People who align fibres, lenses and sensors need to move a small part in all six directions from one compact unit on a crowded bench. They need a miniature six-axis hexapod positioner: a small platform carried on six legs over a fixed base. Some customers mount it on its side or upside down.

It works with an existing controller. A 5 mm cable brings 24 V for the drives. A 9 mm cable carries logic-level PWM and direction signals, the position signals and a separate 24 V logic feed. A stop cuts only the drive supply. The platform may then settle, but its position must not be lost. The room is clean and dry.

About 300 are sold a year. This is a premium product, and precision comes before cost. The maker is a small precision machining shop. It can't carry dedicated moulds, and a few fitters assemble each unit by hand.

| Target or limit | Value |
|---|---|
| Travel, other axes at zero | X ±16 mm, Y ±17 mm, Z ±6.5 mm |
| Rotation, other axes at zero | about X and Y ±10°, about Z ±21° |
| Payload, centre up to 50 mm above the platform | 5 kg upright, 2.5 kg in any attitude |
| Speed along X, Y or Z | 10 mm/s |
| Smallest repeatable step | 0.2 µm |
| Size at mid travel, without the cable entries | within Ø150 x 130 mm high |
| Cable entries, on the +Y side | within 100 mm of the centre line |
| Mass | at most 2.5 kg |
| Drive supply | 24 V DC, at most 5 A |
| Bench interface | three M4 screws, on Ø120 or Ø88 |
| Load interface | three M4 threads on Ø88 |
| Cables to the platform | none |

The designer's answer:

## What the load asks of one leg

Upright, 5 kg is easy: 50 N / 6 legs is about 8 N each. The hard case is 2.5 kg with the unit on its side, because only the legs' lean resists a level force. My legs run 28 mm sideways over 84.3 mm between their pins, a ratio of 0.33. Six legs around a circle then see up to 25 / (3 x 0.33) = 25 N. With the load's centre 50 mm up, the moving parts' own weight and the ends of travel, I estimate 40 N, still to be tested. Each strut is rated at 60 N, with 150 N for peaks.

## Lean, lead and joints

| Choice | Taken | Alternative | Why it loses |
|---|---|---|---|
| Sideways run of a strut | 28 mm | 14 mm | 25 / (3 x 0.17) = 49 N before moments and own weight |
| | | 40 mm | 16 mm of X needs √(56² + 79.5²) − √(40² + 79.5²) = 8.2 mm of stroke; I have 7.5 |
| Screw lead | 0.5 mm, direct drive | 1 mm | halves the force to 30 N, under the 40 N needed |
| Joint | rolling cardan | crossed flexures | four 10 mm strips per leg take 40 of the 88 mm between plates; the strut's fixed half, even without its fork, needs 53 |
| Cardan pins | 4.5 mm apart | crossing | one pin would have to be cut in two |

The lower joints sit on radius 56.5, 13.5° either side of each pair's middle. The upper ones sit on radius 38, at 18.5°.

## One axis for motor, screw, guide and encoder

The motor drives the screw directly: 2π x 8 mN m / 0.5 mm = 100 N, and I allow 40% for drag. At 10 mm/s the screw turns at 1,200 rpm. The winding then needs 0.3 A x 26 Ω = 7.8 V plus about 3.4 V of back-EMF, well under 24 V. Two preloaded angular-contact bearings, good for 1.1 kN, hold the screw.

The sleeve is the guide. It slides on two bronze rings that span 28.5 mm and stay inside it over the full ±7.5 mm. It must also turn: with a keyed sleeve each leg would lack one freedom and the platform would lock. A twist of 25° changes the length by 25/360 x 0.5 = 0.03 mm, which the controller must correct.

An encoder under the screw gives 12,800 counts a turn, or 39 nm. Three Hall switches mark the reference and the limits at 6.9 mm each way. The hard stops follow at 7.5 mm.

## Twelve joints without end play

Play here would appear directly at the platform. The plate pin is Ø4 and the strut pin Ø3, both hardened and unbroken, on preloaded needles. A strut leaning 33° pushes 60 x sin 33° = 33 N along its plate pin. A ring of balls at each end takes this, between two collars on the pin; the second is bonded under a 2 kg weight. With 20 N of preload, both rings stay loaded to 20 x 2^1.5 = 57 N. The weight sets the preload, so slot and barrel tolerances don't change it.

Each plate pin lies half sunk in the plate's face, under clamp bars that stand 0.3 mm clear of the plate and bear only on the pin. A strut can be laid in and clamped by hand.

## Two plates

The base is 17 mm thick because the data cable's M12 thread fills 12 mm of its rim. The driver board fits in the same height. The platform is 9 mm thick. Its slots are 6.6 mm deep for the swinging forks, which leaves 2.4 mm of floor. The load threads lie in the solid sectors between slot pairs.

## Wiring that moves only at the feet

The controller sends signals, not phase currents, so six power stages sit on a board in the base. One flexible circuit per strut loops from the foot through an arc slot to that board. Rubber clamps it at both ends, which keeps ordinary pulls off the sockets. Nothing runs to the platform. The logic feed is separate, so the encoders keep counting after a stop.

## Pieces and processes

At 300 units, bar, tube and plate need no moulds. The repeated strut pieces reach 1,800 a year, which suits turning in one chucking.

| Pieces | Material | Process | What it asks of the shape |
|---|---|---|---|
| Base, platform | aluminium 6061-T6 | turned, milled | cuts from above and below, on the base also from the rim; corner radii of 2.2 mm or more in the base |
| Bottom cover | aluminium 5052-H32 | laser-cut | flat; countersinks drilled |
| Clamps | stainless 420 | milled, hardened | open groove |
| Joint crosses | stainless 420 | milled, hardened, ground | raceways open to both ends |
| Thrust collars | bearing steel 100Cr6 | turned, hardened, ground | bore and race in one holding |
| Feet, heads | stainless 303 | turned, milled | fork cut after the threads |
| Housings, tubes, sleeves, carriers, bushes, nuts, lock rings | stainless 303 | turned; some milled or ground | related diameters in one chucking |
| Guide rings | phosphor bronze | turned | bonded, so they keep their size |
| Boards | FR4 | etched, reflowed | flat |
| Strip film; slot plugs | PET; EPDM | die-cut | flat, one outline |

Motors, ball screws, bearings, pins, needle and ball sets, magnets, glands and flexible circuits are bought.

## Building it and opening it again

1. Fit the body tube, guide rings, switch strip and bearings to the motor housing, then screw, nuts, rotor, stator and encoder board.
2. Plug all leads under the encoder board in the open, then draw the foot on with the body tube.
3. Fit head, sleeve, lock ring and both joints.
4. Hold the base in a jig whose post stands in the bore. Clamp in six struts from below, then the platform from above.
5. Fit plugs, driver board, glands and bottom cover.

Undoing one body tube lays that strut's sockets open. Nine screws open the base.

## Check against the brief

| Target | Verdict |
|---|---|
| Travel and rotation | met; the longest strut change is 6.5 mm, at the X end, under the 6.9 mm switch, and the tightest joint swing is 24.6° of 25°, at the Y end |
| 5 kg upright, 2.5 kg any way | about 40 of 60 N by estimate; to be tested |
| 10 mm/s | met; no strut moves faster than the platform along X, Y or Z |
| 0.2 µm step | read at 39 nm; motion to be tested |
| Ø150 x 130 mm | met: Ø136 x 114.3 |
| Cable entries within 100 mm | met: 66.5 + 11.5 + 11 = 89 mm |
| 2.5 kg | met: 2.2 kg |
| 24 V, 5 A | met in normal running: 96 W / 24 V = 4 A; six motors stalled at full voltage would draw 6 x 24 / 26 = 5.5 A, so the controller must limit them; whether the existing one does is still to be asked of the buyer |
| Bench and load interfaces | met: both base circles, and M4 on Ø88 |
| No platform cable | met |
| Position kept after a stop | met by the separate logic feed |

These weak spots remain:

- Joint swing can end before strut stroke. At the Y end the base pin reaches about 24.6° of its 25°. Switches and stops don't guard the joints, so the controller must check every path. Before homing it may only move all six struts together toward mid stroke. This stays open until the buyer says that the existing controller can do all this and correct the twist; if it can't, the driver board needs a guard and a twist correction of its own, which aren't in the model yet.
- There is no brake, so the platform can sink without drive power. The controller can't then keep the joints from contact. How far each attitude lets them swing must be worked out before release; if they can touch, the struts need brakes.
- The joints are open and greased, and the sleeves have no seals. This is for clean, dry rooms only.
- The flexible loops reach in to about 11 mm from the centre line, so the central openings are not a clear light path.
- The body tube's flats are too shallow for a spanner. It needs a strap wrench.

design.py (build123d, millimetres) builds the pieces and their assembly, and ends with product, the parts list, where each made piece names the folder of its shop programs. Its other words: bodies: what moves as one, the first standing still; joins: how the copies of a body hold; joints: a tree, each at 0 in the pose drawn; stops: copies that meet at the end of a range; loops: pins that close a linkage; couples: gears, screws, belts and cables; cables: drawn only; order: each copy with the way it comes from, and how far; show: about six seconds of the product at work; carries: the load of its use; yearly: how many are made in a year; spec: the ratings, loads, sizes and flows of such a product; drives: what moves each axis; tools: tool points with their payload. Part 1 of 2:

FILE: design.py
"""Miniature six-axis hexapod positioner: six ball-screw struts with offset cardan joints between a base and a ring platform."""

from collections import namedtuple
from math import asin, cos, degrees, dist, radians, sin, sqrt, tan

from build123d import *


# ---------------------------------------------------------------- skeleton
HEIGHT = 114.3
BASE_D, BASE_T, BASE_BORE = 136, 17, 40
PLATFORM_D, PLATFORM_T, PLATFORM_BORE = 100, 9, 50
BASE_PAIRS = (270, 30, 150)  # middles of the lower joint pairs
PLATFORM_PAIRS = (90, 210, 330)  # middles of the upper joint pairs
BASE_JOINT_R, BASE_JOINT_A = 56.5, 13.5  # radius of a joint, and its angle from the pair's middle
PLATFORM_JOINT_R, PLATFORM_JOINT_A = 38, 18.5
OFFSET = 4.5  # between the two pins of a cardan joint
STROKE = 7.5  # each way, to the hard stops
LEAD = 0.5  # ball screw
FINE = 0.5  # pitch of all fine threads
BREAK = 0.3  # lead-in and edge chamfers
BOND = 0.04  # play of a bonded seat

# ---------------------------------------------------------------- joint seats in both plates
SLOT_W = 16.2
BASE_SLOT_DEPTH, BASE_SLOT_FROM, PLATFORM_SLOT_DEPTH, RIB_W = 5.5, 43, 6.6, 3.5
WELL_W, WELL_DEPTH, WELL_TO = 13, 7.5, 66.5  # room for the fork under a lower joint
POCKET_R = 3.5  # milled inside corners
PLATE_PIN_D, PLATE_PIN_L, PLATE_PIN_IN, GROOVE_OUT = 4, 28, 12, 16.5  # ISO 8734; IN and OUT count from the slot's middle
CLAMP_GAP, CLAMP_TOP = 0.3, 4.2  # over the plate's face
CLAMP_EDGE = SLOT_W / 2 + 0.2  # back from the slot's wall by their float on the screws: the clamps touch only the pin
CLAMP_L, CLAMP_W, CLAMP_CORNER, CLAMP_INNER_CORNER, CLAMP_BEVEL = 20, 8, 3, 3.5, 1.5
CLAMP_SCREW_PITCH, CLAMP_SCREW_OUT = 10, 12.5
SCALLOP_R, SCALLOP_SLOPE = 10.8, 30  # room for the leaning fork
ClampWedge = namedtuple("ClampWedge", "joint_r joint_a tip_r rim_r screw_r bevel")
BASE_WEDGE = ClampWedge(BASE_JOINT_R, BASE_JOINT_A, 48, BASE_D / 2, 58.5, CLAMP_BEVEL)
PLATFORM_WEDGE = ClampWedge(PLATFORM_JOINT_R, PLATFORM_JOINT_A, 31.5, PLATFORM_D / 2, 40, CLAMP_BEVEL)
SCREW_D, SCREW_CLEAR, SCREW_CBORE, SCREW_GRIP, SCREW_L = 2.5, 2.9, 5.3, 6.5, 10  # ISO 7045 M2.5 clamp screws, tightened to 0.3 N m

# ---------------------------------------------------------------- base and platform
MOUNT_D, MOUNT_RADII, MOUNT_BOSS_D = 4.5, (44, 60), 9
LOAD_THREAD, LOAD_CIRCLE_D = 4, 88
FLEX_SLOT_IN, FLEX_SLOT_R, FLEX_SLOT_A, FLEX_SLOT_CORNER = 22.5, 29, 28, 2.2
FLEX_IN_SLOT = 5  # a flexible circuit's middle from the slot's: it lies on the inner wall, short of the round corner
PLUG_SEAT_R, PLUG_SEAT_A = 30.5, 32  # each arc slot is wider underneath, which leaves a shoulder over its plug
SLOT_PLUG_T, SLOT_PLUG_OVER = 4, 0.6  # solid rubber, 60 Shore A, squeezed 15%: it holds each flexible circuit with 17 N
HUB_R, CAVITY_R, CAVITY_TOP = 22, 40, 12  # board cavity
LOBE_W, LOBE_TO, LOBE_CORNER = 46, 57, 5
BOARD_SEAT, BOARD_T, BOARD_GAP = 10.5, 1.6, 0.8
BOARD_SCREW_AT, BOARD_PAD, BOARD_SCREW_L = (52, 17), 3.5, 5  # outward and across, in each lobe
FLEX_NOTCH_AT, FLEX_NOTCH_W, GLAND_NOTCH_AT, GLAND_NOTCH_W = 29.5, 31, 50.5, 9  # the board is cut back for the cables
FLEX_SOCKET_AT, DATA_SOCKET_AT, POWER_SOCKET_AT, LOGIC_SOCKET_AT = (31, 8), (31, 6), (53.5, 8), (52, 7.7)  # their mouths, outward and across
SPARE_HOLE_RADII = (62, 42)  # tapped holes beside the glands, in line with the board's screws
SHALLOW_THREAD, SHALLOW_DRILL = 3.5, 4.2  # the inner two lie over the board, and end blind on a flat floor
COVER_D, COVER_T, COVER_RECESS, COVER_PLAY = 132, 2, 2.3, 0.2  # the thickest sheet and its screw heads stay behind the mounting face
COVER_SCREW_AT, COVER_SCREW_R, COVER_SCREW_L, COVER_SINK_D = (52.5, 27), 45, 6, 5.6
BLIND_THREAD, BLIND_DRILL, COVER_THREAD, COVER_DRILL = 4.3, 5, 5, 5.8  # M2.5 blind holes
GLAND_X, GLAND_Z, GLAND_FACE = 9, 9.5, 66.5
GLAND_THREAD, GLAND_DRILL = 2, 4.5  # tapped and drilled past the stud
Gland = namedtuple("Gland", "x thread pitch stud bore body_d flats nut_af nut_l cable")
DATA_GLAND = Gland(-GLAND_X, 12, 1.5, 10, 8, 18.5, 17, 15, 11, 9)  # the jacket ends in the body, and only the cores pass the stud
POWER_GLAND = Gland(GLAND_X, 8, 1, 10, 5.2, 13.5, 12, 11, 10, 5)  # both studs are long, and line the whole wall
GLAND_BODY_L, GLAND_JACKET_STOP = 11.5, 2

# ---------------------------------------------------------------- cardan joint
SHIM_T = 0.5  # DIN 988
# The plate barrel rolls on a ring of balls at each end, between two collars on its pin. The second collar is bonded under a 2 kg weight,
# which sets the preload whatever slot, barrel and clamps measure. At the end of its swing a strut puts 33 N along the pin, 82 at its peak;
# the 20 N keep both rings loaded up to 57 N, and the nearer ring carries the rest without play.
THRUST_BALL_D, THRUST_CAGE_D, THRUST_CAGE_BORE = 1, 9, 6
THRUST_T, THRUST_HUB_D, THRUST_HUB_L, THRUST_EDGE, SLOT_PLAY = 1, 5.9, 0.9, 0.15, 0.1  # the hub guides the balls' cage and keeps the needles in
PLATE_BARREL_D, PLATE_BARREL_L = 9.5, SLOT_W - SLOT_PLAY - 2 * (THRUST_T + THRUST_BALL_D)
STRUT_BARREL_D, STRUT_BARREL_L = 8, 12
STRUT_PIN_D, STRUT_PIN_L = 3, 20  # ISO 8734
NEEDLE_D, NEEDLE_L, NEEDLE_END_PLAY, PIN_ROOM = 1, 3.8, 0.1, 0.3
FORK_GAP, FORK_W, CHEEK_W, FORK_ROOT, FORK_TIP = 13.5, 18.5, 13, 7.5, 6  # root and tip count from the pin
FORK_FILLET, FORK_CORNER, FORK_D = 2, 3, 21.3  # the sleeve's thread passes over the cheeks' corners
TIP_NOTCH_W, TIP_NOTCH_DEPTH = 4, 1  # in the tip of each cheek
HEAD_SHOULDER = 9.5  # beside its cheeks the head is cut back further than the fork's root, to swing past the clamps
BUSH_THREAD, BUSH_MOUTH = 7, 0.5
PIN_BUSH_BORE, ADJUSTING_BUSH_BORE = 2.98, 3.03  # the pin is pressed into one bush; the other turns on it to take up all end play, and is then bonded to it
BUSH_KEY_D, BUSH_KEY_R, BUSH_KEY_DEPTH = 0.8, 2.5, 1  # pin-spanner holes
BUSH_NUT_D, BUSH_NUT_T, BUSH_NUT_AF = 11, 1.5, 10  # six small flats on the round, for a 10 mm socket, which passes the fork's shoulder
BUSH_FROM = STRUT_BARREL_L / 2 + SHIM_T
BUSH_L = FORK_W / 2 + BUSH_NUT_T - BUSH_FROM

# ---------------------------------------------------------------- strut, fixed half: heights from the lower pin, +x toward the centre
STRUT_THREAD = 22
FOOT_TOP, FOOT_BORE = 18, 19.7
FOOT_FLOOR = 8.7  # 1 mm under the encoder board's tallest socket
FOOT_DIMPLE_D, FOOT_DIMPLE = 8, 0.4  # leaves 0.8 of floor
WINDOW_W, WINDOW_SILL = 9, 9.2  # open to the rim, so that the foot goes on over the plugged flexible circuit
LEDGE_TOP, LEDGE_Y, LEDGE_CORNER, KEY_BOSS_D = 11.1, 7.8, 1.7, 4  # carries the key pin, in a boss that reaches in between the sockets
KEY_PIN_D, KEY_PIN_L, KEY_PIN_R, KEY_PIN_SUNK, KEY_HOLE_D = 1.5, 8, 9, 2.3, 1.55  # a solid ISO 2338 dowel on +y, bonded in the foot, clocks the housing
KEY_NOTCH_W, KEY_LEAD_IN, KEY_SLOT_W = 1.8, 0.4, 2.1  # its notch in the housing, and its slot in the board
FLEX_SOCKET_H = 1  # a flexible circuit leaves its socket so far from the board
FLEX_PAD_X, FLEX_PAD = 7.3, (3, 7, 3)  # solid rubber, 60 Shore A: the body tube squeezes pad and cushion 21%, and they clamp the flexible circuit, good for a 20 N pull
FLEX_CUSHION = (*FLEX_PAD[:2], FLEX_SOCKET_H)  # stuck on the board once the socket is shut; it keeps the flexible circuit level with the socket
PAD_SEAT_DEPTH, PAD_SEAT_PLAY = 0.3, 0.2
ENCODER_BOARD_D, ENCODER_BOARD_T, ENCODER_BOARD_AT = 19.4, 0.8, 11.7  # on the housing's end, with its sensor on the axis and all sockets underneath
TAB_ANGLES, TAB_W, TAB_PLAY, TAB_NOTCH_R = (0, 145, 215), 3, 0.1, 8.3  # three tabs of the housing centre and clock the board
LEAD_NOTCH_W, LEAD_NOTCH_R, BOARD_NOTCH_CORNER = 4.6, 7.6, 0.5  # on -x
STRUT_SOCKET_X, LEAD_SOCKET_X, MOTOR_SOCKET_Y, SWITCH_SOCKET_Y = 5.3, -4.7, 4.2, -3.85  # the sockets' mouths
SMALL_SCREW_D, SMALL_CLEAR, STRIP_SCREW_L = 1.6, 1.8, 2.5  # ISO 7045 M1.6
TUBE_D, TUBE_BORE, TUBE_FROM, TUBE_TO, TUBE_THREAD_TO = 23.5, 21.5, 12.5, 31, 19
TUBE_AF, TUBE_FLAT_H, FLATS = 23, 4, 6  # too shallow for an open spanner: the tube is turned by a strap wrench, which doesn't pinch its thread
HOUSING_D, HOUSING_STEP, HOUSING_TO, LIP_SEAT_D, NECK_D, NUT_ROOM_D = 21.3, 30, 60.25, 20, 18.8, 13.5  # its top is the lower stop
HOUSING_END = ENCODER_BOARD_AT + ENCODER_BOARD_T
SPIGOT_PLAY, LIP_PLAY = 0.04, 0.2
GuideRing = namedtuple("GuideRing", "seat_d at")
LOWER_GUIDE, UPPER_GUIDE = GuideRing(19, 31.5), GuideRing(16, 57)  # both lie in the sleeve over the whole stroke; the ribbon's groove vents the lower
GUIDE_L, VENT_D, VENT_R = 3, 1.5, 10
GUIDE_PLAY, GUIDE_BOND = 0.05, 0.02  # rings h6 in a ground H6 sleeve: 0.05 to 0.08 of play, 0.04 at least when warm; bonded, they keep their turned size
STATOR_D, STATOR_BORE, STACK_FROM, STACK_TO, WINDING_H, COILS = 18, 9.6, 17.4, 25.4, 1.8, 9
STATOR_LUG = (1.7, 0.7, 1.6)  # on the first phase's tooth; it lies in the key pin's notch
WINDING_ROOM_D, WINDING_ROOM_TO = 17, 27.5
RING_THREAD, RING_THREAD_TO, RING_BORE = 14, 30.2, 9
RING_KEY_D, RING_KEY_R, RING_KEY_DEPTH = 1.1, 5.6, 1.2
BEARING_BORE, BEARING_D, BEARING_W, BEARING_FROM, BALL_CIRCLE_D = 4, 12, 4, 30, 8.5
BEARING_TO = BEARING_FROM + 2 * BEARING_W
SEAT_FROM, SHOULDER_D, SHOULDER_TO = 31.2, 10, 39
STRIP_X, STRIP_W, STRIP_T, STRIP_FROM, STRIP_TO, STRIP_SCREW_Z, STRIP_PADS_Z = 8.3, 7, 0.8, 35, 56.8, 45.2, 36.7  # on -x
FILM_T, FILM_FROM = 0.2, 37.6  # between the strip's back and the pocket's floor
STRIP_PLAY, STRIP_CORNER, STRIP_TOP_CORNER = 0.2, 2.2, 1
SOLDER_ROOM_W, SOLDER_ROOM_FROM, SOLDER_ROOM_TO, SOLDER_ROOM_X = 7, 32.4, 38.3, 7.2  # the ribbon leaves the strip's back
SENSOR_MID, SENSOR_PITCH = 48.45, 6.5  # reference at mid stroke; the limits trip 0.4 past their switch, at 6.9 each way
WIRE_WAY_W, WIRE_WAY_X, WIRE_NOTCH_TO, UNDERPASS_FROM = 4.4, 9.7, 22, 28.3  # the ribbon is laid in before tube and guide ring go on

# ---------------------------------------------------------------- strut, rotor
BALL_SCREW_D, BALL_THREAD_TO, COLLAR_D, COLLAR_L = 4, 65.45, 6.6, 1.1
TIP_THREAD, TIP_TO, TIP_HEX, TIP_HEX_DEPTH = 3, 68.2, 1.5, 2  # a key in the tip holds the screw while its two nuts are tightened
LOCKNUT_AF, LOCKNUT_L = 7, 2  # ISO 4035 M4 x 0.5
STOP_NUT_AF, STOP_NUT_L = 5.5, 2.4  # ISO 4032 M3, the upper stop
JOURNAL_D, JOURNAL_FROM, JOURNAL_TO, JOURNAL_FLAT = 3, 16, 25.9, 0.3  # one flat drives the rotor and the encoder's magnet
ROTOR_D, ROTOR_L = 9, 8.5
ENCODER_MAGNET_AT, ENCODER_MAGNET_T, ENCODER_HUB_D = 14.4, 1.5, 8  # 0.7 over the sensor

# ---------------------------------------------------------------- strut, moving half: heights from the upper pin
SLEEVE_D, SLEEVE_BORE, SLEEVE_TOP, SLEEVE_L = 25.5, 24, -12.5, 51
LOCK_RING_D, LOCK_RING_H, LOCK_RING_AF, LOCK_RING_BEVEL = 25, 2.8, 24, 0.8  # for a 24 mm spanner
HEAD_RIM, HEAD_THREAD_TO, HEAD_FLOOR = -15, -9.05, -8.3  # the hole is blind: the head shuts the screw in
CARRIER_D, CARRIER_THREAD, CARRIER_TOP, CARRIER_END, CARRIER_RELIEF = 13, 10, -9.8, -34.3, 1.1
FLANGE_T, FLANGE_AF, PILOT_PLAY = 1.5, 22, 0.02  # the flange centres and squares the sleeve, and takes a spanner while that is off
NUT_D, NUT_L, NUT_THREAD, NUT_THREAD_L, NUT_AF = 10, 7, 8, 4, 9
MAGNET_D, MAGNET_T = 13, 3  # goes over the nut's flats once it is tight
NUT_END = CARRIER_END - MAGNET_T

ON_Z = (Align.CENTER, Align.CENTER, Align.MIN)
FROM_X = (Align.MIN, Align.CENTER)


# ================================================================ geometry helpers
def polar(r, angle, z=0):
    return Vector(r * cos(radians(angle)), r * sin(radians(angle)), z)


def turned_by(angle, x, y):
    """The point (x, y) of a frame that is turned by angle about z."""
    p = polar(x, angle) + polar(y, angle + 90)
    return p.X, p.Y


def chamfered(corners):
    """Corners (diameter, z) or (diameter, z, chamfer) as points (radius, z); the contour's two ends lie on end faces."""
    points = [Vector(c[0] / 2, c[1]) for c in corners]
    out = []
    for k, (corner, p) in enumerate(zip(corners, points)):
        if len(corner) == 2:
            out.append((p.X, p.Y))
            continue
        for step in (-1, 1):
            way = (points[k + step] - p).normalized() if 0 <= k + step < len(points) else None
            q = p + way * abs(corner[2]) if way else p - Vector(corner[2], 0)
            out.append((q.X, q.Y))
    return out


def half_section(outside, inside=None):
    """The half section of a turned piece; both contours run upward. A bore's end chamfers are negative: they open outward."""
    bore = chamfered(inside) if inside else [(0, outside[0][1]), (0, outside[-1][1])]
    with BuildSketch(Plane.XZ) as section:
        Polygon(*chamfered(outside), *bore[::-1], align=None)
    return section.sketch


def tube(d, bore, z0, z1, outer=0, inner=0):
    """Outer and inner contour of a plain ring, with chamfers."""
    ends = lambda size, c: [(size, z, c) if c else (size, z) for z in (z0, z1)]
    return ends(d, outer), ends(bore, -inner) if bore else None


def tap_drill(d):
    return {1.6: 1.25, 2.5: 2.05, 4: 3.3}[d]


def blind_thread(d, thread, drilled, core=None, point=118):
    """A tapped blind hole down -z, with the drill's point."""
    core = core or tap_drill(d)
    with BuildPart() as hole:
        revolve(half_section([(0.02, -drilled - core / 2 / tan(radians(point / 2))), (core, -drilled), (core, -thread), (d, -thread), (d, 0)]), Axis.Z)
    return hole.part


def lead_in(slot):
    """The chamfer round a slot's mouth, down -z: it leads the thrust collars in."""
    with BuildPart() as mouth:
        for face in slot.faces():
            extrude(offset(face, BREAK, kind=Kind.INTERSECTION, mode=Mode.PRIVATE), BREAK, (0, 0, -1), taper=45)
    return mouth.part


def spanner_flats(across, count, z0, z1):
    """What the cutter takes off for spanner flats."""
    with BuildPart() as flats:
        with BuildSketch(Plane.XY.offset(z0)):
            with PolarLocations(across / 2, count, 90):
                Rectangle(2, across / 2 + 2, align=FROM_X)
        extrude(amount=z1 - z0)
    return flats.part


def sharp(sketch):
    """The corners of a sketch at which its outline kinks."""
    def kinks(v):
        at = Vector(v)
        ways = [e % (0 if (e @ 0 - at).length < 1e-4 else 1) for e in sketch.edges() if min((e @ 0 - at).length, (e @ 1 - at).length) < 1e-4]
        return len(ways) == 2 and abs(ways[0].dot(ways[1])) < 0.999
    return [v for v in sketch.vertices() if kinks(v)]


def joint_angles(pairs, half):
    """Each joint's angle, and its side of the pair."""
    return [(middle + side * half, side) for middle in pairs for side in (-1, 1)]


def clamp_screws(pairs, wedge):
    """The eighteen clamp screws of a plate."""
    halves = (-CLAMP_SCREW_PITCH / 2, CLAMP_SCREW_PITCH / 2)
    return ([turned_by(a, wedge.screw_r + h, 0) for a in pairs for h in halves]
            + [turned_by(a, wedge.joint_r + h, side * CLAMP_SCREW_OUT) for a, side in joint_angles(pairs, wedge.joint_a) for h in halves])


def groove_line(wedge, side):
    """A plate pin's groove, for the pair on +x: from the pair's middle to beyond the side clamp."""
    return (wedge.joint_r / cos(radians(wedge.joint_a)), 0), turned_by(side * wedge.joint_a, wedge.joint_r, side * GROOVE_OUT)


def pin_grooves(wedge):
    """Both round-ended grooves of the pair on +x."""
    with BuildPart() as grooves:
        for side in (-1, 1):
            start, end = map(Vector, groove_line(wedge, side))
            length = (end - start).length
            with BuildSketch(Plane(start, x_dir=end - start, z_dir=(0, 0, 1))):
                with BuildLine():
                    r = PLATE_PIN_D / 2
                    Polyline((length, r), (-1, r), (-1, 0), (length + r, 0))
                    RadiusArc((length, r), (length + r, 0), r)
                make_face()
            half = revolve(axis=Axis(start, end - start), mode=Mode.PRIVATE)
            add(split(half, Plane.XZ, Keep.BOTTOM if side > 0 else Keep.TOP, mode=Mode.PRIVATE))
    return grooves.part


def in_lobes(outward, across):
    return [turned_by(a, outward, side * across) for a in PLATFORM_PAIRS for side in (-1, 1)]


MOUNT_HOLES = [turned_by(a, r, 0) for a in PLATFORM_PAIRS for r in MOUNT_RADII]
LOAD_HOLES = [turned_by(a, LOAD_CIRCLE_D / 2, 0) for a in BASE_PAIRS]
BASE_SCREWS = clamp_screws(BASE_PAIRS, BASE_WEDGE)
PLATFORM_SCREWS = clamp_screws(PLATFORM_PAIRS, PLATFORM_WEDGE)
BOARD_SCREWS = in_lobes(*BOARD_SCREW_AT)
SPARE_HOLES, SHALLOW_HOLES = (in_lobes(r, BOARD_SCREW_AT[1])[:2] for r in SPARE_HOLE_RADII)
COVER_SCREWS = in_lobes(*COVER_SCREW_AT) + [turned_by(a, COVER_SCREW_R, 0) for a in BASE_PAIRS]


# ================================================================ base
BASE_BLANK = tube(BASE_D, BASE_BORE, 0, BASE_T, BREAK, BREAK)


def cover_recess():
    with BuildSketch() as recess:
        Circle(COVER_D / 2)
        Circle(HUB_R, mode=Mode.SUBTRACT)
        with Locations(*MOUNT_HOLES):
            Circle(MOUNT_BOSS_D / 2, mode=Mode.SUBTRACT)
        with PolarLocations(MOUNT_RADII[1], 3, PLATFORM_PAIRS[0]):
            Rectangle(MOUNT_BOSS_D, MOUNT_BOSS_D, align=FROM_X, mode=Mode.SUBTRACT)
        fillet(sharp(recess), POCKET_R)
    return recess.sketch


def board_cavity(pads=False):
    """A ring with three lobes between the joint pairs; with pads, what lies over the board."""
    with BuildSketch() as cavity:
        Circle(CAVITY_R)
        with PolarLocations(0, 3, PLATFORM_PAIRS[0]):
            Rectangle(LOBE_TO, LOBE_W, align=FROM_X)
        if pads:
            for a in PLATFORM_PAIRS:
                for side in (-1, 1):
                    with Locations(Rot(Z=a) * Pos(BOARD_SCREW_AT[0] - BOARD_PAD, side * (BOARD_SCREW_AT[1] - BOARD_PAD + LOBE_W / 4))):
                        Rectangle(LOBE_W / 2, LOBE_W / 2, align=FROM_X, mode=Mode.SUBTRACT)
        fillet(sharp(cavity), POCKET_R if pads else LOBE_CORNER)
        with Locations(*MOUNT_HOLES):
            Circle(MOUNT_BOSS_D / 2, mode=Mode.SUBTRACT)
        fillet(sharp(cavity), POCKET_R)
        Circle(HUB_R, mode=Mode.SUBTRACT)
    return cavity.sketch


def base_slot():
    """The slot of a lower joint on +x; it runs out through the rim."""
    with BuildSketch() as slot:
        with Locations((BASE_SLOT_FROM, 0)):
            RectangleRounded(BASE_D / 2 + SLOT_W / 2 - BASE_SLOT_FROM, SLOT_W, POCKET_R, align=FROM_X)
    return slot.sketch


def base_well():
    with BuildSketch() as well:
        with Locations(((BASE_SLOT_FROM + 1 + WELL_TO) / 2, 0)):
            SlotOverall(WELL_TO - BASE_SLOT_FROM - 1, WELL_W)
    return well.sketch


def flex_slot(r=FLEX_SLOT_R, half_angle=FLEX_SLOT_A, corner=FLEX_SLOT_CORNER):
    """An arc slot on +x for two flexible circuits."""
    with BuildSketch() as slot:
        Circle(r)
        Circle(FLEX_SLOT_IN, mode=Mode.SUBTRACT)
        Polygon((0, 0), *[turned_by(side * half_angle, 2 * r, 0) for side in (-1, 1)], align=None, mode=Mode.INTERSECT)
        fillet(sharp(slot), corner)
    return slot.sketch


def plug_seat():
    return flex_slot(PLUG_SEAT_R, PLUG_SEAT_A, POCKET_R)


def make_base():
    with BuildPart() as base:
        revolve(half_section(*BASE_BLANK), Axis.Z)
        extrude(cover_recess(), COVER_RECESS, mode=Mode.SUBTRACT)
        extrude(board_cavity(), BOARD_SEAT, mode=Mode.SUBTRACT)
        extrude(board_cavity(pads=True), CAVITY_TOP, mode=Mode.SUBTRACT)
        for a, _ in joint_angles(BASE_PAIRS, BASE_JOINT_A):
            extrude(Pos(Z=BASE_T) * Rot(Z=a) * base_slot(), -BASE_SLOT_DEPTH, mode=Mode.SUBTRACT)
            extrude(Pos(Z=BASE_T) * Rot(Z=a) * base_well(), -WELL_DEPTH, mode=Mode.SUBTRACT)
            add(Pos(Z=BASE_T) * Rot(Z=a) * lead_in(base_slot()), mode=Mode.SUBTRACT)
        with Locations((0, 0, BASE_T)), PolarLocations(0, 3, BASE_PAIRS[0]):
            add(pin_grooves(BASE_WEDGE), mode=Mode.SUBTRACT)
        for a in PLATFORM_PAIRS:
            extrude(Pos(Z=BASE_T) * Rot(Z=a) * flex_slot(), CAVITY_TOP - BASE_T, mode=Mode.SUBTRACT)
            extrude(Pos(Z=CAVITY_TOP) * Rot(Z=a) * plug_seat(), SLOT_PLUG_T, mode=Mode.SUBTRACT)
        with Locations(*MOUNT_HOLES):
            Hole(MOUNT_D / 2, 2 * BASE_T)
        with Locations(*[Pos(x, y) * Rot(X=180) for x, y in BASE_SCREWS]):
            CounterBoreHole(SCREW_CLEAR / 2, SCREW_CBORE / 2, BASE_T - SCREW_GRIP, 2 * BASE_T)
        blind = blind_thread(SCREW_D, BLIND_THREAD, BLIND_DRILL)
        with Locations(*BOARD_SCREWS[:2]):
            Hole(SCREW_D / 2, 2 * BASE_T)
        with Locations(*[(x, y, BASE_T) for x, y in SHALLOW_HOLES]):
            add(blind_thread(SCREW_D, SHALLOW_THREAD, SHALLOW_DRILL, point=180), mode=Mode.SUBTRACT)
        with Locations(*[Pos(x, y, BOARD_SEAT) * Rot(X=180) for x, y in BOARD_SCREWS[2:]], *[Pos(x, y, BASE_T) for x, y in SPARE_HOLES]):
            add(blind, mode=Mode.SUBTRACT)
        with Locations(*[Pos(x, y, COVER_RECESS) * Rot(X=180) for x, y in COVER_SCREWS]):
            add(blind_thread(SCREW_D, COVER_THREAD, COVER_DRILL), mode=Mode.SUBTRACT)
        split(bisect_by=Plane.XZ.offset(-GLAND_FACE))
        for gland in (DATA_GLAND, POWER_GLAND):
            with Locations(Pos(gland.x, GLAND_FACE, GLAND_Z) * Rot(X=-90)):
                add(blind_thread(gland.thread, gland.stud + GLAND_THREAD, gland.stud + GLAND_DRILL, gland.thread - gland.pitch), mode=Mode.SUBTRACT)
    return base.part


def slot_plug_outline():
    with BuildSketch() as outline:
        add(plug_seat())
        offset(amount=SLOT_PLUG_OVER)
    return outline.sketch


def make_slot_plug():  # clamps two flexible circuits against the slot's inner wall, and keeps dirt off the board
    with BuildPart() as plug:
        extrude(slot_plug_outline(), SLOT_PLUG_T)
    return plug.part


def cover_outline():
    with BuildSketch() as outline:
        add(cover_recess())
        offset(amount=-COVER_PLAY)
        with Locations(*COVER_SCREWS):
            Circle(SCREW_CLEAR / 2, mode=Mode.SUBTRACT)
    return outline.sketch


def make_bottom_cover():
    with BuildPart() as cover:
        extrude(cover_outline(), COVER_T)
        with Locations(*[Pos(x, y) * Rot(X=180) for x, y in COVER_SCREWS]):
            CounterSinkHole(SCREW_CLEAR / 2, COVER_SINK_D / 2, 2 * COVER_T, 90)
    return cover.part


def driver_outline():
    """Seen on its parts' side, which faces the bottom cover."""
    with BuildSketch() as outline:
        add(board_cavity())
        offset(amount=-BOARD_GAP)
        with PolarLocations(0, 3, PLATFORM_PAIRS[0]):
            RectangleRounded(FLEX_NOTCH_AT, FLEX_NOTCH_W, 2, align=FROM_X, mode=Mode.SUBTRACT)
        with Locations((-DATA_GLAND.x, GLAND_NOTCH_AT)):
            RectangleRounded(GLAND_NOTCH_W, GLAND_NOTCH_W, 2, align=(Align.CENTER, Align.MIN), mode=Mode.SUBTRACT)
        with Locations(*BOARD_SCREWS):
            Circle(2.7 / 2, mode=Mode.SUBTRACT)
    return outline.sketch


def make_driver_board():
    with BuildPart() as board:
        extrude(driver_outline(), BOARD_T)
    return board.part


# ================================================================ platform and clamps
PLATFORM_BLANK = tube(PLATFORM_D, PLATFORM_BORE, 0, PLATFORM_T, BREAK, BREAK)


def platform_slots():
    """The two slots of the pair on +x, from bore to rim, with a rib between them."""
    with BuildSketch() as slots:
        for side in (-1, 1):
            with Locations(Rot(Z=side * PLATFORM_JOINT_A) * Pos(PLATFORM_BORE / 2 - SLOT_W / 2, 0)):
                Rectangle((PLATFORM_D - PLATFORM_BORE) / 2 + SLOT_W, SLOT_W, align=FROM_X)
        Rectangle(PLATFORM_D, RIB_W, align=FROM_X, mode=Mode.SUBTRACT)
    return slots.sketch


def make_platform():
    with BuildPart() as platform:
        revolve(half_section(*PLATFORM_BLANK), Axis.Z)
        for a in PLATFORM_PAIRS:
            extrude(Rot(Z=a) * platform_slots(), PLATFORM_SLOT_DEPTH, mode=Mode.SUBTRACT)
            add(Rot(Z=a) * Rot(X=180) * lead_in(platform_slots()), mode=Mode.SUBTRACT)
        with PolarLocations(0, 3, PLATFORM_PAIRS[0]):
            add(pin_grooves(PLATFORM_WEDGE), mode=Mode.SUBTRACT)
        with Locations(*[(x, y, PLATFORM_T) for x, y in PLATFORM_SCREWS]):
            CounterBoreHole(SCREW_CLEAR / 2, SCREW_CBORE / 2, PLATFORM_T - SCREW_GRIP, 2 * PLATFORM_T)
        with Locations(*LOAD_HOLES):
            Hole(LOAD_THREAD / 2, 2 * PLATFORM_T)
    return platform.part


def scallop():
    """A shallow cone about a joint's middle, which ends in the clamps' top."""
    with BuildPart() as cone:
        revolve(half_section([(0.02, CLAMP_TOP - SCALLOP_R * tan(radians(SCALLOP_SLOPE))), (2 * SCALLOP_R + 2, CLAMP_TOP + tan(radians(SCALLOP_SLOPE)))]), Axis.Z)
    return cone.part


def side_clamp_outline():
    """The origin lies between the screws; the joint lies toward -y."""
    with BuildSketch() as outline:
        with Locations((0, CLAMP_EDGE - CLAMP_SCREW_OUT)):
            Rectangle(CLAMP_L, CLAMP_W, align=(Align.CENTER, Align.MIN))
        chamfer(outline.vertices().group_by(Axis.Y)[-1], CLAMP_CORNER)
        chamfer(outline.vertices().group_by(Axis.Y)[0], CLAMP_INNER_CORNER)
    return outline.sketch


def make_side_clamp():
    with BuildPart() as clamp:
        extrude(Pos(Z=CLAMP_GAP) * side_clamp_outline(), CLAMP_TOP - CLAMP_GAP)
        chamfer(clamp.edges().group_by(Axis.Z)[-1], CLAMP_BEVEL)
        Cylinder(PLATE_PIN_D / 2, 2 * CLAMP_W, rotation=(90, 0, 0), mode=Mode.SUBTRACT)
        with Locations((0, -CLAMP_SCREW_OUT)):
            add(scallop(), mode=Mode.SUBTRACT)
        with GridLocations(CLAMP_SCREW_PITCH, 0, 2, 1):
            Hole(SCREW_D / 2, 2 * CLAMP_TOP)
    return clamp.part


def wedge_outline(wedge):
    """What lies between the two slots of a pair; the origin lies between the screws, +x points outward."""
    half = lambda r: r * tan(radians(wedge.joint_a)) - CLAMP_EDGE / cos(radians(wedge.joint_a))
    with BuildSketch() as outline:
        with Locations((-wedge.screw_r, 0)):
            Polygon(*[(r, side * half(r)) for r, side in ((wedge.tip_r, -1), (wedge.rim_r + 1, -1), (wedge.rim_r + 1, 1), (wedge.tip_r, 1))], align=None)
            Circle(wedge.rim_r, mode=Mode.INTERSECT)
    return outline.sketch


def wedge_clamp(wedge):
    with BuildPart() as clamp:
        extrude(Pos(Z=CLAMP_GAP) * wedge_outline(wedge), CLAMP_TOP - CLAMP_GAP)
        chamfer(clamp.edges().group_by(Axis.Z)[-1], wedge.bevel)
        with Locations((-wedge.screw_r, 0)):
            add(pin_grooves(wedge), mode=Mode.SUBTRACT)
            with Locations(*[turned_by(side * wedge.joint_a, wedge.joint_r, 0) for side in (-1, 1)]):
                add(scallop(), mode=Mode.SUBTRACT)
        with GridLocations(CLAMP_SCREW_PITCH, 0, 2, 1):
            Hole(SCREW_D / 2, 2 * CLAMP_TOP)
    return clamp.part


def make_base_clamp():
    return wedge_clamp(BASE_WEDGE)


def make_platform_clamp():
    return wedge_clamp(PLATFORM_WEDGE)


# ================================================================ cardan joint
def needle_bore(pin, length):
    """A barrel's bore: a raceway at each end, and room for the pin between them."""
    race, land = pin + 2 * NEEDLE_D, length / 2 - NEEDLE_L - NEEDLE_END_PLAY
    return [(race, -length / 2), (race, -land), (pin + PIN_ROOM, -land), (pin + PIN_ROOM, land), (race, land), (race, length / 2)]


PLATE_BORE = needle_bore(PLATE_PIN_D, PLATE_BARREL_L)
STRUT_BORE = needle_bore(STRUT_PIN_D, STRUT_BARREL_L)


def make_joint_cross():
    """The plate pin runs along y through the origin, the strut pin along x above it."""
    plate, strut = Rot(X=90), Pos(Z=OFFSET) * Rot(Y=90)
    with BuildPart() as cross:
        for place, d, length in ((plate, PLATE_BARREL_D, PLATE_BARREL_L), (strut, STRUT_BARREL_D, STRUT_BARREL_L)):
            revolve(place * half_section(*tube(d, 0, -length / 2, length / 2, BREAK)), Axis.Z.located(place))
        Box(PLATE_BARREL_D, STRUT_BARREL_D, OFFSET, align=ON_Z)
        for place, bore in ((plate, PLATE_BORE), (strut, STRUT_BORE)):
            mouths = [(*bore[0], -BREAK), *bore[1:-1], (*bore[-1], -BREAK)]
            revolve(place * half_section(mouths), Axis.Z.located(place), mode=Mode.SUBTRACT)
    return cross.part


THRUST_COLLAR = ([(THRUST_HUB_D, -THRUST_HUB_L, THRUST_EDGE), (THRUST_HUB_D, 0), (PLATE_BARREL_D, 0, THRUST_EDGE), (PLATE_BARREL_D, THRUST_T, BREAK)],
                 [(PLATE_PIN_D + BOND, -THRUST_HUB_L, -THRUST_EDGE), (PLATE_PIN_D + BOND, THRUST_T)])


def make_thrust_collar():
    """The balls' race lies at z = 0, and the hub points at the cross."""
    with BuildPart() as collar:
        revolve(half_section(*THRUST_COLLAR), Axis.Z)
    return collar.part


BUSH_KEYS = [(side * BUSH_KEY_R, 0) for side in (-1, 1)]


def bush_contours(bore):
    return [(BUSH_THREAD, 0, BREAK), (BUSH_THREAD, BUSH_L, BREAK)], [(bore, 0, -BREAK), (bore, BUSH_L, -BUSH_MOUTH)]


def fork_bush(bore):
    with BuildPart() as bush:
        revolve(half_section(*bush_contours(bore)), Axis.Z)
        with Locations(*[(x, y, BUSH_L) for x, y in BUSH_KEYS]):
            Hole(BUSH_KEY_D / 2, BUSH_KEY_DEPTH)
    return bush.part


def make_pin_bush():
    return fork_bush(PIN_BUSH_BORE)


def make_adjusting_bush():
    return fork_bush(ADJUSTING_BUSH_BORE)


BUSH_NUT = [(BUSH_NUT_D, 0), (BUSH_NUT_D, BUSH_NUT_T, BREAK)], [(BUSH_THREAD, 0), (BUSH_THREAD, BUSH_NUT_T)]


def make_bush_nut():
    with BuildPart() as nut:
        revolve(half_section(*BUSH_NUT), Axis.Z)
        add(spanner_flats(BUSH_NUT_AF, FLATS, 0, BUSH_NUT_T), mode=Mode.SUBTRACT)
    return nut.part


def fork_cuts(shoulder):
    """What is milled off a round end to leave two cheeks; the pin lies along x, the tips point to +z."""
    reach = STRUT_THREAD
    with BuildPart() as cuts:
        with BuildSketch(Plane.XZ):
            with Locations((0, -FORK_ROOT)):
                RectangleRounded(FORK_GAP, reach, FORK_FILLET, align=(Align.CENTER, Align.MIN))
                with GridLocations(FORK_W + reach, 0, 2, 1):
                    Rectangle(reach, reach, align=(Align.CENTER, Align.MIN))
        extrude(amount=reach, both=True)
        with BuildSketch(Plane.YZ):
            with Locations((0, -shoulder)), GridLocations(CHEEK_W + reach, 0, 2, 1):
                RectangleRounded(reach, reach, FORK_FILLET, align=(Align.CENTER, Align.MIN))
            with Locations((0, FORK_TIP)), GridLocations(CHEEK_W, 0, 2, 1):
                RegularPolygon(FORK_CORNER, 4)
            with Locations((0, FORK_TIP)):
                Rectangle(TIP_NOTCH_W, 2 * TIP_NOTCH_DEPTH)
        extrude(amount=reach, both=True)
        revolve(half_section(*tube(2 * reach, FORK_D, -FORK_ROOT, reach)), Axis.Z)
        Cylinder(BUSH_THREAD / 2, 2 * reach, rotation=(0, 90, 0))
    return cuts.part


# ================================================================ strut, fixed half
FOOT = [(STRUT_THREAD, -FORK_TIP), (STRUT_THREAD, FOOT_TOP, BREAK)]
FOOT_SEAT = [(FOOT_BORE, LEDGE_TOP), (FOOT_BORE, FOOT_TOP, -BREAK)]


def socket_pocket():
    """The room under the encoder board, for its sockets and the leads' slack."""
    with BuildSketch() as pocket:
        Circle(FOOT_BORE / 2 - 0.1)
        with Locations((0, LEDGE_Y)):
            Rectangle(FOOT_BORE, FOOT_BORE, align=(Align.CENTER, Align.MIN), mode=Mode.SUBTRACT)
        with Locations((0, KEY_PIN_R)):
            Circle(KEY_BOSS_D / 2, mode=Mode.SUBTRACT)
        fillet(sharp(pocket), LEDGE_CORNER)
    return pocket.sketch


def window():
    with BuildSketch() as notch:
        Rectangle(STRUT_THREAD, WINDOW_W, align=FROM_X)
    return notch.sketch


def pad_seat():
    width, length, _ = FLEX_PAD
    with BuildSketch() as seat:
        with Locations((FLEX_PAD_X, 0)):
            SlotCenterToCenter(length, width + PAD_SEAT_PLAY, 90)
    return seat.sketch


def make_foot():
    with BuildPart() as foot:
        revolve(half_section(FOOT), Axis.Z)
        revolve(half_section(FOOT_SEAT), Axis.Z, mode=Mode.SUBTRACT)
        add(fork_cuts(FORK_ROOT), rotation=(180, 0, 0), mode=Mode.SUBTRACT)
        with Locations((0, 0, FORK_ROOT)):
            Cylinder(FOOT_DIMPLE_D / 2, FOOT_DIMPLE, align=ON_Z, mode=Mode.SUBTRACT)
        for cut, floor in ((socket_pocket(), FOOT_FLOOR), (window(), WINDOW_SILL)):
            extrude(Pos(Z=floor) * cut, FOOT_TOP - floor, mode=Mode.SUBTRACT)
        extrude(Pos(Z=FOOT_FLOOR) * pad_seat(), -PAD_SEAT_DEPTH, mode=Mode.SUBTRACT)
        with Locations((0, KEY_PIN_R, LEDGE_TOP)):
            Hole(KEY_HOLE_D / 2, KEY_PIN_SUNK)
    return foot.part


BODY_TUBE = ([(TUBE_D, TUBE_FROM, 0.2), (TUBE_D, TUBE_TO, BREAK)],
             [(STRUT_THREAD, TUBE_FROM), (STRUT_THREAD, TUBE_THREAD_TO), (TUBE_BORE, TUBE_THREAD_TO), (TUBE_BORE, HOUSING_STEP),
              (LIP_SEAT_D + LIP_PLAY, HOUSING_STEP), (LIP_SEAT_D + LIP_PLAY, TUBE_TO)])


def make_body_tube():
    """A union nut: it draws foot and motor housing together by its lip. Undoing it alone lays the strut's sockets open."""
    with BuildPart() as body:
        revolve(half_section(*BODY_TUBE), Axis.Z)
        add(spanner_flats(TUBE_AF, FLATS, TUBE_FROM, TUBE_FROM + TUBE_FLAT_H), mode=Mode.SUBTRACT)
    return body.part


HOUSING = ([(FOOT_BORE - SPIGOT_PLAY, ENCODER_BOARD_AT, 0.2), (FOOT_BORE - SPIGOT_PLAY, FOOT_TOP), (HOUSING_D, FOOT_TOP), (HOUSING_D, HOUSING_STEP),
            (LIP_SEAT_D, HOUSING_STEP), (LIP_SEAT_D, LOWER_GUIDE.at), (LOWER_GUIDE.seat_d, LOWER_GUIDE.at), (LOWER_GUIDE.seat_d, LOWER_GUIDE.at + GUIDE_L),
            (NECK_D, LOWER_GUIDE.at + GUIDE_L + BREAK), (NECK_D, UPPER_GUIDE.at, BREAK), (UPPER_GUIDE.seat_d, UPPER_GUIDE.at), (UPPER_GUIDE.seat_d, HOUSING_TO, 0.2)],
           [(STATOR_D + BOND, ENCODER_BOARD_AT, -0.2), (STATOR_D + BOND, STACK_TO), (WINDING_ROOM_D, STACK_TO), (WINDING_ROOM_D, WINDING_ROOM_TO),
            (RING_THREAD, WINDING_ROOM_TO), (RING_THREAD, RING_THREAD_TO), (RING_THREAD - FINE, RING_THREAD_TO), (RING_THREAD - FINE, SEAT_FROM),
            (BEARING_D, SEAT_FROM, BREAK), (BEARING_D, BEARING_TO), (SHOULDER_D, BEARING_TO), (SHOULDER_D, SHOULDER_TO), (NUT_ROOM_D, SHOULDER_TO), (NUT_ROOM_D, HOUSING_TO, -0.2)])


def lengthwise(width, z0, z1, corner):
    """A pocket along the strut, drawn in y and z."""
    with BuildSketch() as pocket:
        with Locations((0, (z0 + z1) / 2)):
            RectangleRounded(width, z1 - z0, corner)
    return pocket.sketch


STRIP_POCKET = (STRIP_W + STRIP_PLAY, STRIP_FROM - STRIP_PLAY, UPPER_GUIDE.at + STRIP_CORNER, STRIP_CORNER)
UNDERPASS = (WIRE_WAY_W, UNDERPASS_FROM, STRIP_FROM + WIRE_WAY_W, 2.1)
WIRE_WAY = (WIRE_WAY_W, HOUSING_END, UNDERPASS_FROM + WIRE_WAY_W, 2.1)
WIRE_NOTCH = (WIRE_WAY_W, HOUSING_END - WIRE_WAY_W, WIRE_NOTCH_TO, 2.1)
SOLDER_ROOM = (SOLDER_ROOM_W, SOLDER_ROOM_FROM, SOLDER_ROOM_TO, 2.05)
NOTCH_FLOOR = STATOR_D / 2 - 0.5


def key_notch():
    """For the key pin and the stator's lug, with a funnel at its mouth; drawn in x and z."""
    with BuildSketch() as notch:
        add(lengthwise(KEY_NOTCH_W, HOUSING_END - KEY_NOTCH_W, STACK_FROM + STATOR_LUG[2] + KEY_NOTCH_W, 0.8))
        with Locations((0, HOUSING_END + KEY_LEAD_IN + KEY_NOTCH_W / 2)):
            Rectangle(2 * KEY_NOTCH_W, 2 * KEY_NOTCH_W, 45, Align.MAX)
    return notch.sketch


def tabs(width, start, corner=0):
    """Three radial bars, from a radius outward."""
    with BuildSketch() as bars:
        with Locations(*[Rot(Z=a) * Pos(start, 0) for a in TAB_ANGLES]):
            Rectangle(width, width, align=FROM_X)
        if corner:
            fillet(bars.vertices(), corner)
    return bars.sketch


def make_motor_housing():
    with BuildPart() as housing:
        revolve(half_section(*HOUSING), Axis.Z)
        with BuildSketch(Plane.XY.offset(ENCODER_BOARD_AT)):
            Circle(HOUSING_D / 2)
            add(tabs(TAB_W, TAB_NOTCH_R), mode=Mode.SUBTRACT)
        extrude(amount=ENCODER_BOARD_T, mode=Mode.SUBTRACT)
        for pocket, floor in ((STRIP_POCKET, STRIP_X), (SOLDER_ROOM, SOLDER_ROOM_X), (UNDERPASS, STRIP_X), (WIRE_WAY, WIRE_WAY_X), (WIRE_NOTCH, NOTCH_FLOOR)):
            extrude(Plane.YZ.offset(-floor) * lengthwise(*pocket), -floor, mode=Mode.SUBTRACT)
        extrude(Plane.XZ.offset(-NOTCH_FLOOR) * key_notch(), -NOTCH_FLOOR, mode=Mode.SUBTRACT)
        with Locations(Pos(-STRIP_X, 0, STRIP_SCREW_Z) * Rot(Y=-90)):
            Hole(SMALL_SCREW_D / 2, STRIP_SCREW_L)
    return housing.part


def guide_contours(guide):
    d, bore, top = SLEEVE_BORE - GUIDE_PLAY, guide.seat_d + GUIDE_BOND, guide.at + GUIDE_L
    return [(d, guide.at, BREAK), (d, top, BREAK)], [(bore, guide.at, -BREAK), (bore, top)]


VENTS = [(side * VENT_R, 0) for side in (-1, 1)]


def make_lower_guide_ring():
    with BuildPart() as ring:
        revolve(half_section(*guide_contours(LOWER_GUIDE)), Axis.Z)
    return ring.part


def make_upper_guide_ring():
    with BuildPart() as ring:
        revolve(half_section(*guide_contours(UPPER_GUIDE)), Axis.Z)
        with Locations(*[(x, y, UPPER_GUIDE.at) for x, y in VENTS]):
            Hole(VENT_D / 2, 2 * GUIDE_L)
    return ring.part


RING_NUT = tube(RING_THREAD, RING_BORE, WINDING_ROOM_TO, BEARING_FROM, BREAK)
RING_KEYS = [(side * RING_KEY_R, 0) for side in (-1, 1)]


def make_ring_nut():  # draws the outer rings together, which sets the pair's preload
    with BuildPart() as nut:
        revolve(half_section(*RING_NUT), Axis.Z)
        with Locations(*[(x, y, WINDING_ROOM_TO) for x, y in RING_KEYS]):
            Hole(RING_KEY_D / 2, RING_KEY_DEPTH)
    return nut.part


def encoder_outline():
    with BuildSketch() as outline:
        Circle(ENCODER_BOARD_D / 2)
        add(tabs(TAB_W + TAB_PLAY, TAB_NOTCH_R, BOARD_NOTCH_CORNER), mode=Mode.SUBTRACT)
        with Locations((0, KEY_PIN_R + 1)):
            SlotCenterToCenter(2, KEY_SLOT_W, 90, mode=Mode.SUBTRACT)
        with Locations((-LEAD_NOTCH_R, 0)):
            RectangleRounded(LEAD_NOTCH_W, LEAD_NOTCH_W, BOARD_NOTCH_CORNER, align=(Align.MAX, Align.CENTER), mode=Mode.SUBTRACT)
    return outline.sketch


def make_encoder_board():
    with BuildPart() as board:
        extrude(encoder_outline(), ENCODER_BOARD_T)
    return board.part


def strip_outline():
    """The origin lies in the screw's hole; +y runs up the strut."""
    with BuildSketch() as outline:
        with Locations((0, STRIP_FROM - STRIP_SCREW_Z)):
            Rectangle(STRIP_W, STRIP_TO - STRIP_FROM, align=(Align.CENTER, Align.MIN))
        fillet(outline.vertices().group_by(Axis.Y)[0], STRIP_CORNER)
        fillet(outline.vertices().group_by(Axis.Y)[-1], STRIP_TOP_CORNER)
        Circle(SMALL_CLEAR / 2, mode=Mode.SUBTRACT)
    return outline.sketch


def make_switch_strip():
    with BuildPart() as board:
        extrude(strip_outline(), STRIP_T)
    return board.part

def film_outline():
    """The strip's back, short of its solder joints."""
    with BuildSketch() as outline:
        add(strip_outline())
        with Locations((0, FILM_FROM - STRIP_SCREW_Z)):
            Rectangle(2 * STRIP_W, STRIP_TO - STRIP_FROM, align=(Align.CENTER, Align.MAX), mode=Mode.SUBTRACT)
        fillet(sharp(outline), STRIP_TOP_CORNER)
    return outline.sketch


def make_strip_film():  # self-adhesive; it keeps the strip's vias off the steel
    with BuildPart() as film:
        extrude(film_outline(), FILM_T)
    return film.part


# ================================================================ strut, moving half
HEAD = [(STRUT_THREAD, HEAD_RIM, BREAK), (STRUT_THREAD, FORK_TIP)]
HEAD_HOLE = [(CARRIER_THREAD, HEAD_RIM), (CARRIER_THREAD, HEAD_THREAD_TO), (CARRIER_THREAD - FINE, HEAD_THREAD_TO), (CARRIER_THREAD - FINE, HEAD_FLOOR)]


def make_head():
    with BuildPart() as head:
        revolve(half_section(HEAD), Axis.Z)
        revolve(half_section(HEAD_HOLE), Axis.Z, mode=Mode.SUBTRACT)
        add(fork_cuts(HEAD_SHOULDER), mode=Mode.SUBTRACT)
    return head.part


SLEEVE_END = SLEEVE_TOP - SLEEVE_L
SLEEVE = ([(SLEEVE_D, SLEEVE_END, 0.2), (SLEEVE_D, SLEEVE_TOP, 0.2)],
          [(SLEEVE_BORE, SLEEVE_END, -BREAK), (SLEEVE_BORE, HEAD_RIM), (STRUT_THREAD, HEAD_RIM), (STRUT_THREAD, SLEEVE_TOP)])


def make_sleeve():
    with BuildPart() as sleeve:
        revolve(half_section(*SLEEVE), Axis.Z)
    return sleeve.part


LOCK_RING = [(LOCK_RING_D, 0), (LOCK_RING_D, LOCK_RING_H, LOCK_RING_BEVEL)], [(STRUT_THREAD, 0), (STRUT_THREAD, LOCK_RING_H)]


def make_lock_ring():
    with BuildPart() as ring:
        revolve(half_section(*LOCK_RING), Axis.Z)
        add(spanner_flats(LOCK_RING_AF, FLATS, 0, LOCK_RING_H), mode=Mode.SUBTRACT)
    return ring.part


NUT_SEAT, FLANGE_D, FLANGE_FROM = NUT_END + NUT_L, SLEEVE_BORE - PILOT_PLAY, HEAD_RIM - FLANGE_T
CARRIER = ([(CARRIER_D, CARRIER_END, 0.2), (CARRIER_D, FLANGE_FROM), (FLANGE_D, FLANGE_FROM, 0.2), (FLANGE_D, HEAD_RIM, BREAK), (CARRIER_THREAD - 0.8, HEAD_RIM),
            (CARRIER_THREAD - 0.8, HEAD_RIM + CARRIER_RELIEF), (CARRIER_THREAD, HEAD_RIM + CARRIER_RELIEF), (CARRIER_THREAD, CARRIER_TOP, BREAK)],
           [(NUT_D + PILOT_PLAY, CARRIER_END, -BREAK), (NUT_D + PILOT_PLAY, NUT_SEAT), (NUT_THREAD, NUT_SEAT), (NUT_THREAD, NUT_SEAT + NUT_THREAD_L + 1),
            (NUT_THREAD - FINE, NUT_SEAT + NUT_THREAD_L + 1), (NUT_THREAD - FINE, CARRIER_TOP)])


def make_nut_carrier():
    with BuildPart() as carrier:
        revolve(half_section(*CARRIER), Axis.Z)
        add(spanner_flats(FLANGE_AF, 2, FLANGE_FROM, HEAD_RIM), mode=Mode.SUBTRACT)
    return carrier.part


# ================================================================ bought parts
def round_part(outside, inside=None):
    with BuildPart() as part:
        revolve(half_section(outside, inside), Axis.Z)
    return part.part


def pan_screw(d, length):
    """ISO 7045, with its cross recess."""
    head, rim, crown = {1.6: (1.3, 0.58, 2), 2.5: (2.1, 0.94, 2.9)}[d]
    with BuildPart() as screw:
        revolve(half_section([(d, -length, 0.12 * d), (d, 0), (2 * d, 0), (2 * d, rim), (crown, head)]), Axis.Z)
        for plane in (Plane.XZ, Plane.YZ):
            with BuildSketch(plane):
                Polygon((-0.55 * d, head), (-0.15 * d, 0.35 * head), (0.15 * d, 0.35 * head), (0.55 * d, head), align=None)
            extrude(amount=0.11 * d, both=True, mode=Mode.SUBTRACT)
    return screw.part


def hex_nut(d, across, height):
    with BuildPart() as nut:
        with BuildSketch():
            RegularPolygon(across / 2, 6, major_radius=False)
        extrude(amount=height)
        revolve(half_section(*tube(1.2 * across, d, 0, height, 0.1 * across)), Axis.Z, mode=Mode.INTERSECT)
    return nut.part


def make_cover_screw():
    """ISO 10642 M2.5."""
    with BuildPart() as screw:
        revolve(half_section([(SCREW_D, -COVER_SCREW_L, 0.25), (SCREW_D, (SCREW_D - COVER_SINK_D) / 2), (COVER_SINK_D, 0)]), Axis.Z)
        with BuildSketch():
            RegularPolygon(0.75, 6, major_radius=False)
        extrude(amount=-1.1, mode=Mode.SUBTRACT)
    return screw.part


def make_gland(gland):
    """The thread points to -z."""
    nut_from = GLAND_BODY_L + 0.8
    with BuildPart() as part:
        revolve(half_section([(gland.thread, -gland.stud, 0.5), (gland.thread, 0), (gland.body_d, 0, BREAK), (gland.body_d, GLAND_BODY_L, 0.5),
                              (gland.nut_af - 1, GLAND_BODY_L), (gland.nut_af - 1, nut_from)]), Axis.Z)
        add(spanner_flats(gland.flats, 2, 0, 3), mode=Mode.SUBTRACT)
        with BuildPart() as cap:
            with BuildSketch(Plane.XY.offset(nut_from)):
                RegularPolygon(gland.nut_af / 2, 6, major_radius=False)
            extrude(amount=gland.nut_l - 0.8)
            revolve(half_section([(1.1 * gland.nut_af, nut_from, 0.6), (1.1 * gland.nut_af, GLAND_BODY_L + gland.nut_l - 4),
                                  (gland.nut_af - 2, GLAND_BODY_L + gland.nut_l)]), Axis.Z, mode=Mode.INTERSECT)
        Hole(gland.bore / 2, 4 * GLAND_BODY_L)
        with Locations((0, 0, GLAND_JACKET_STOP)):
            Cylinder((gland.cable + 0.2) / 2, 2 * GLAND_BODY_L, align=ON_Z, mode=Mode.SUBTRACT)
    return part.part


def make_stator():
    with BuildPart() as stator:
        revolve(half_section(*tube(STATOR_D, STATOR_BORE, STACK_FROM, STACK_TO, BREAK)), Axis.Z)
        with BuildSketch(Plane.XY.offset(STACK_FROM - WINDING_H)):
            with PolarLocations((STATOR_BORE + WINDING_ROOM_D) / 4 + 0.1, COILS):
                RectangleRounded(2.6, 3.6, 0.8)
        extrude(amount=STACK_TO - STACK_FROM + 2 * WINDING_H)
        width, proud, height = STATOR_LUG
        with Locations((0, STATOR_D / 2, STACK_FROM)):
            Box(width, 2 * proud, height, align=ON_Z)
    return stator.part


def make_ball_screw():
    with BuildPart() as screw:
        revolve(half_section([(JOURNAL_D, JOURNAL_FROM, BREAK), (JOURNAL_D, JOURNAL_TO), (BEARING_BORE, JOURNAL_TO, BREAK), (BEARING_BORE, BEARING_TO), (COLLAR_D, BEARING_TO),
                              (COLLAR_D, BEARING_TO + COLLAR_L), (BALL_SCREW_D, BEARING_TO + COLLAR_L), (BALL_SCREW_D, BALL_THREAD_TO), (TIP_THREAD, BALL_THREAD_TO),
                              (TIP_THREAD, TIP_TO, 0.2)]), Axis.Z)
        add(spanner_flats(JOURNAL_D - 2 * JOURNAL_FLAT, 1, JOURNAL_FROM, JOURNAL_TO), mode=Mode.SUBTRACT)
        with BuildSketch(Plane.XY.offset(TIP_TO)):
            RegularPolygon(TIP_HEX / 2, 6, major_radius=False)
        extrude(amount=-TIP_HEX_DEPTH, mode=Mode.SUBTRACT)
    return screw.part


def make_ball_nut():
    top = NUT_SEAT + NUT_THREAD_L
    with BuildPart() as nut:
        revolve(half_section([(NUT_D, NUT_END, BREAK), (NUT_D, NUT_SEAT, BREAK), (NUT_THREAD, NUT_SEAT), (NUT_THREAD, top, BREAK)],
                             [(BALL_SCREW_D + 0.06, NUT_END), (BALL_SCREW_D + 0.06, top)]), Axis.Z)
        add(spanner_flats(NUT_AF, 2, NUT_END, CARRIER_END), mode=Mode.SUBTRACT)
    return nut.part


def on_journal(outside, floor=0):
    """A round part with the journal's D-shaped bore, from a floor upward."""
    with BuildPart() as part:
        revolve(half_section(outside), Axis.Z)
        with BuildSketch(Plane.XY.offset(floor)):
            Circle((JOURNAL_D + BOND) / 2)
            with Locations((0, (JOURNAL_D + BOND) / 2 - JOURNAL_FLAT)):
                Rectangle(JOURNAL_D, JOURNAL_D, align=(Align.CENTER, Align.MIN), mode=Mode.SUBTRACT)
        extrude(amount=JOURNAL_TO, mode=Mode.SUBTRACT)
    return part.part


def make_rotor():
    return on_journal([(ROTOR_D, JOURNAL_TO - ROTOR_L, 0.2), (ROTOR_D, JOURNAL_TO, 0.2)])


def make_encoder_magnet():
    """In its hub, which seats on the rotor's face."""
    return on_journal([(ENCODER_HUB_D, ENCODER_MAGNET_AT, 0.2), (ENCODER_HUB_D, JOURNAL_TO - ROTOR_L, 0.2)], ENCODER_MAGNET_AT + ENCODER_MAGNET_T)


def make_flex_pad():
    with BuildPart() as pad:
        Box(*FLEX_PAD, align=ON_Z)
    return pad.part


def make_flex_cushion():
    with BuildPart() as cushion:
        Box(*FLEX_CUSHION, align=ON_Z)
    return cushion.part


# ================================================================ the six legs
Leg = namedtuple("Leg", "side lower foot head upper")  # the frames of lower cross, foot, head and upper cross


def legs(pose=Location()):
    """The legs with the platform moved by pose about the middle of its underside. Offset joints have no closed solution: it is iterated."""
    platform, out = Pos(Z=HEIGHT - PLATFORM_T) * pose, []
    for middle in BASE_PAIRS:
        for side in (-1, 1):
            low = Plane(Rot(Z=middle + side * BASE_JOINT_A) * Pos(BASE_JOINT_R, 0, BASE_T))
            high = Plane(platform * Rot(Z=middle + side * (60 - PLATFORM_JOINT_A)) * Pos(PLATFORM_JOINT_R, 0))
            along = (high.origin - low.origin).normalized()
            for _ in range(20):
                lean = [(along - seat.y_dir * along.dot(seat.y_dir)).normalized() for seat in (low, high)]
                foot, head = low.origin + lean[0] * OFFSET, high.origin - lean[1] * OFFSET
                along = (head - foot).normalized()
            pins = lean[0].cross(low.y_dir), lean[1].cross(high.y_dir)
            out.append(Leg(side, Plane(low.origin, pins[0], lean[0]), Plane(foot, pins[0], along), Plane(head, pins[1], along), Plane(high.origin, -pins[1], -lean[1])))
    return out


LEGS = legs()
FEET = [leg.foot.location for leg in LEGS]
HEADS = [leg.head.location for leg in LEGS]
FORKS = FEET + HEADS
CROSSES = [leg.lower.location for leg in LEGS] + [leg.upper.location for leg in LEGS]
BASE_FACE = Pos(Z=BASE_T)
PLATFORM_FACE = Pos(Z=HEIGHT - PLATFORM_T)


def seat(face, flip, angle, radius, side):
    """A joint's seat in a plate: z leaves the plate's face, and y runs along the pin toward the side clamp."""
    return Plane((face * Pos(polar(radius, angle))).position, polar(side * flip, angle), (0, 0, flip)).location


SEATS = ([seat(BASE_FACE, 1, a + leg.side * BASE_JOINT_A, BASE_JOINT_R, leg.side) for a, leg in zip(sorted(BASE_PAIRS * 2, key=BASE_PAIRS.index), LEGS)]
         + [seat(PLATFORM_FACE, -1, a + leg.side * (60 - PLATFORM_JOINT_A), PLATFORM_JOINT_R, -leg.side) for a, leg in zip(sorted(BASE_PAIRS * 2, key=BASE_PAIRS.index), LEGS)])
ALONG_X = [Rot(Y=90), Rot(Y=-90)]  # z outward along a strut pin, at each end
ALONG_Y = [Rot(X=-90), Rot(X=90)]  # z outward along a plate pin, at each end
DOWN = Rot(X=180)
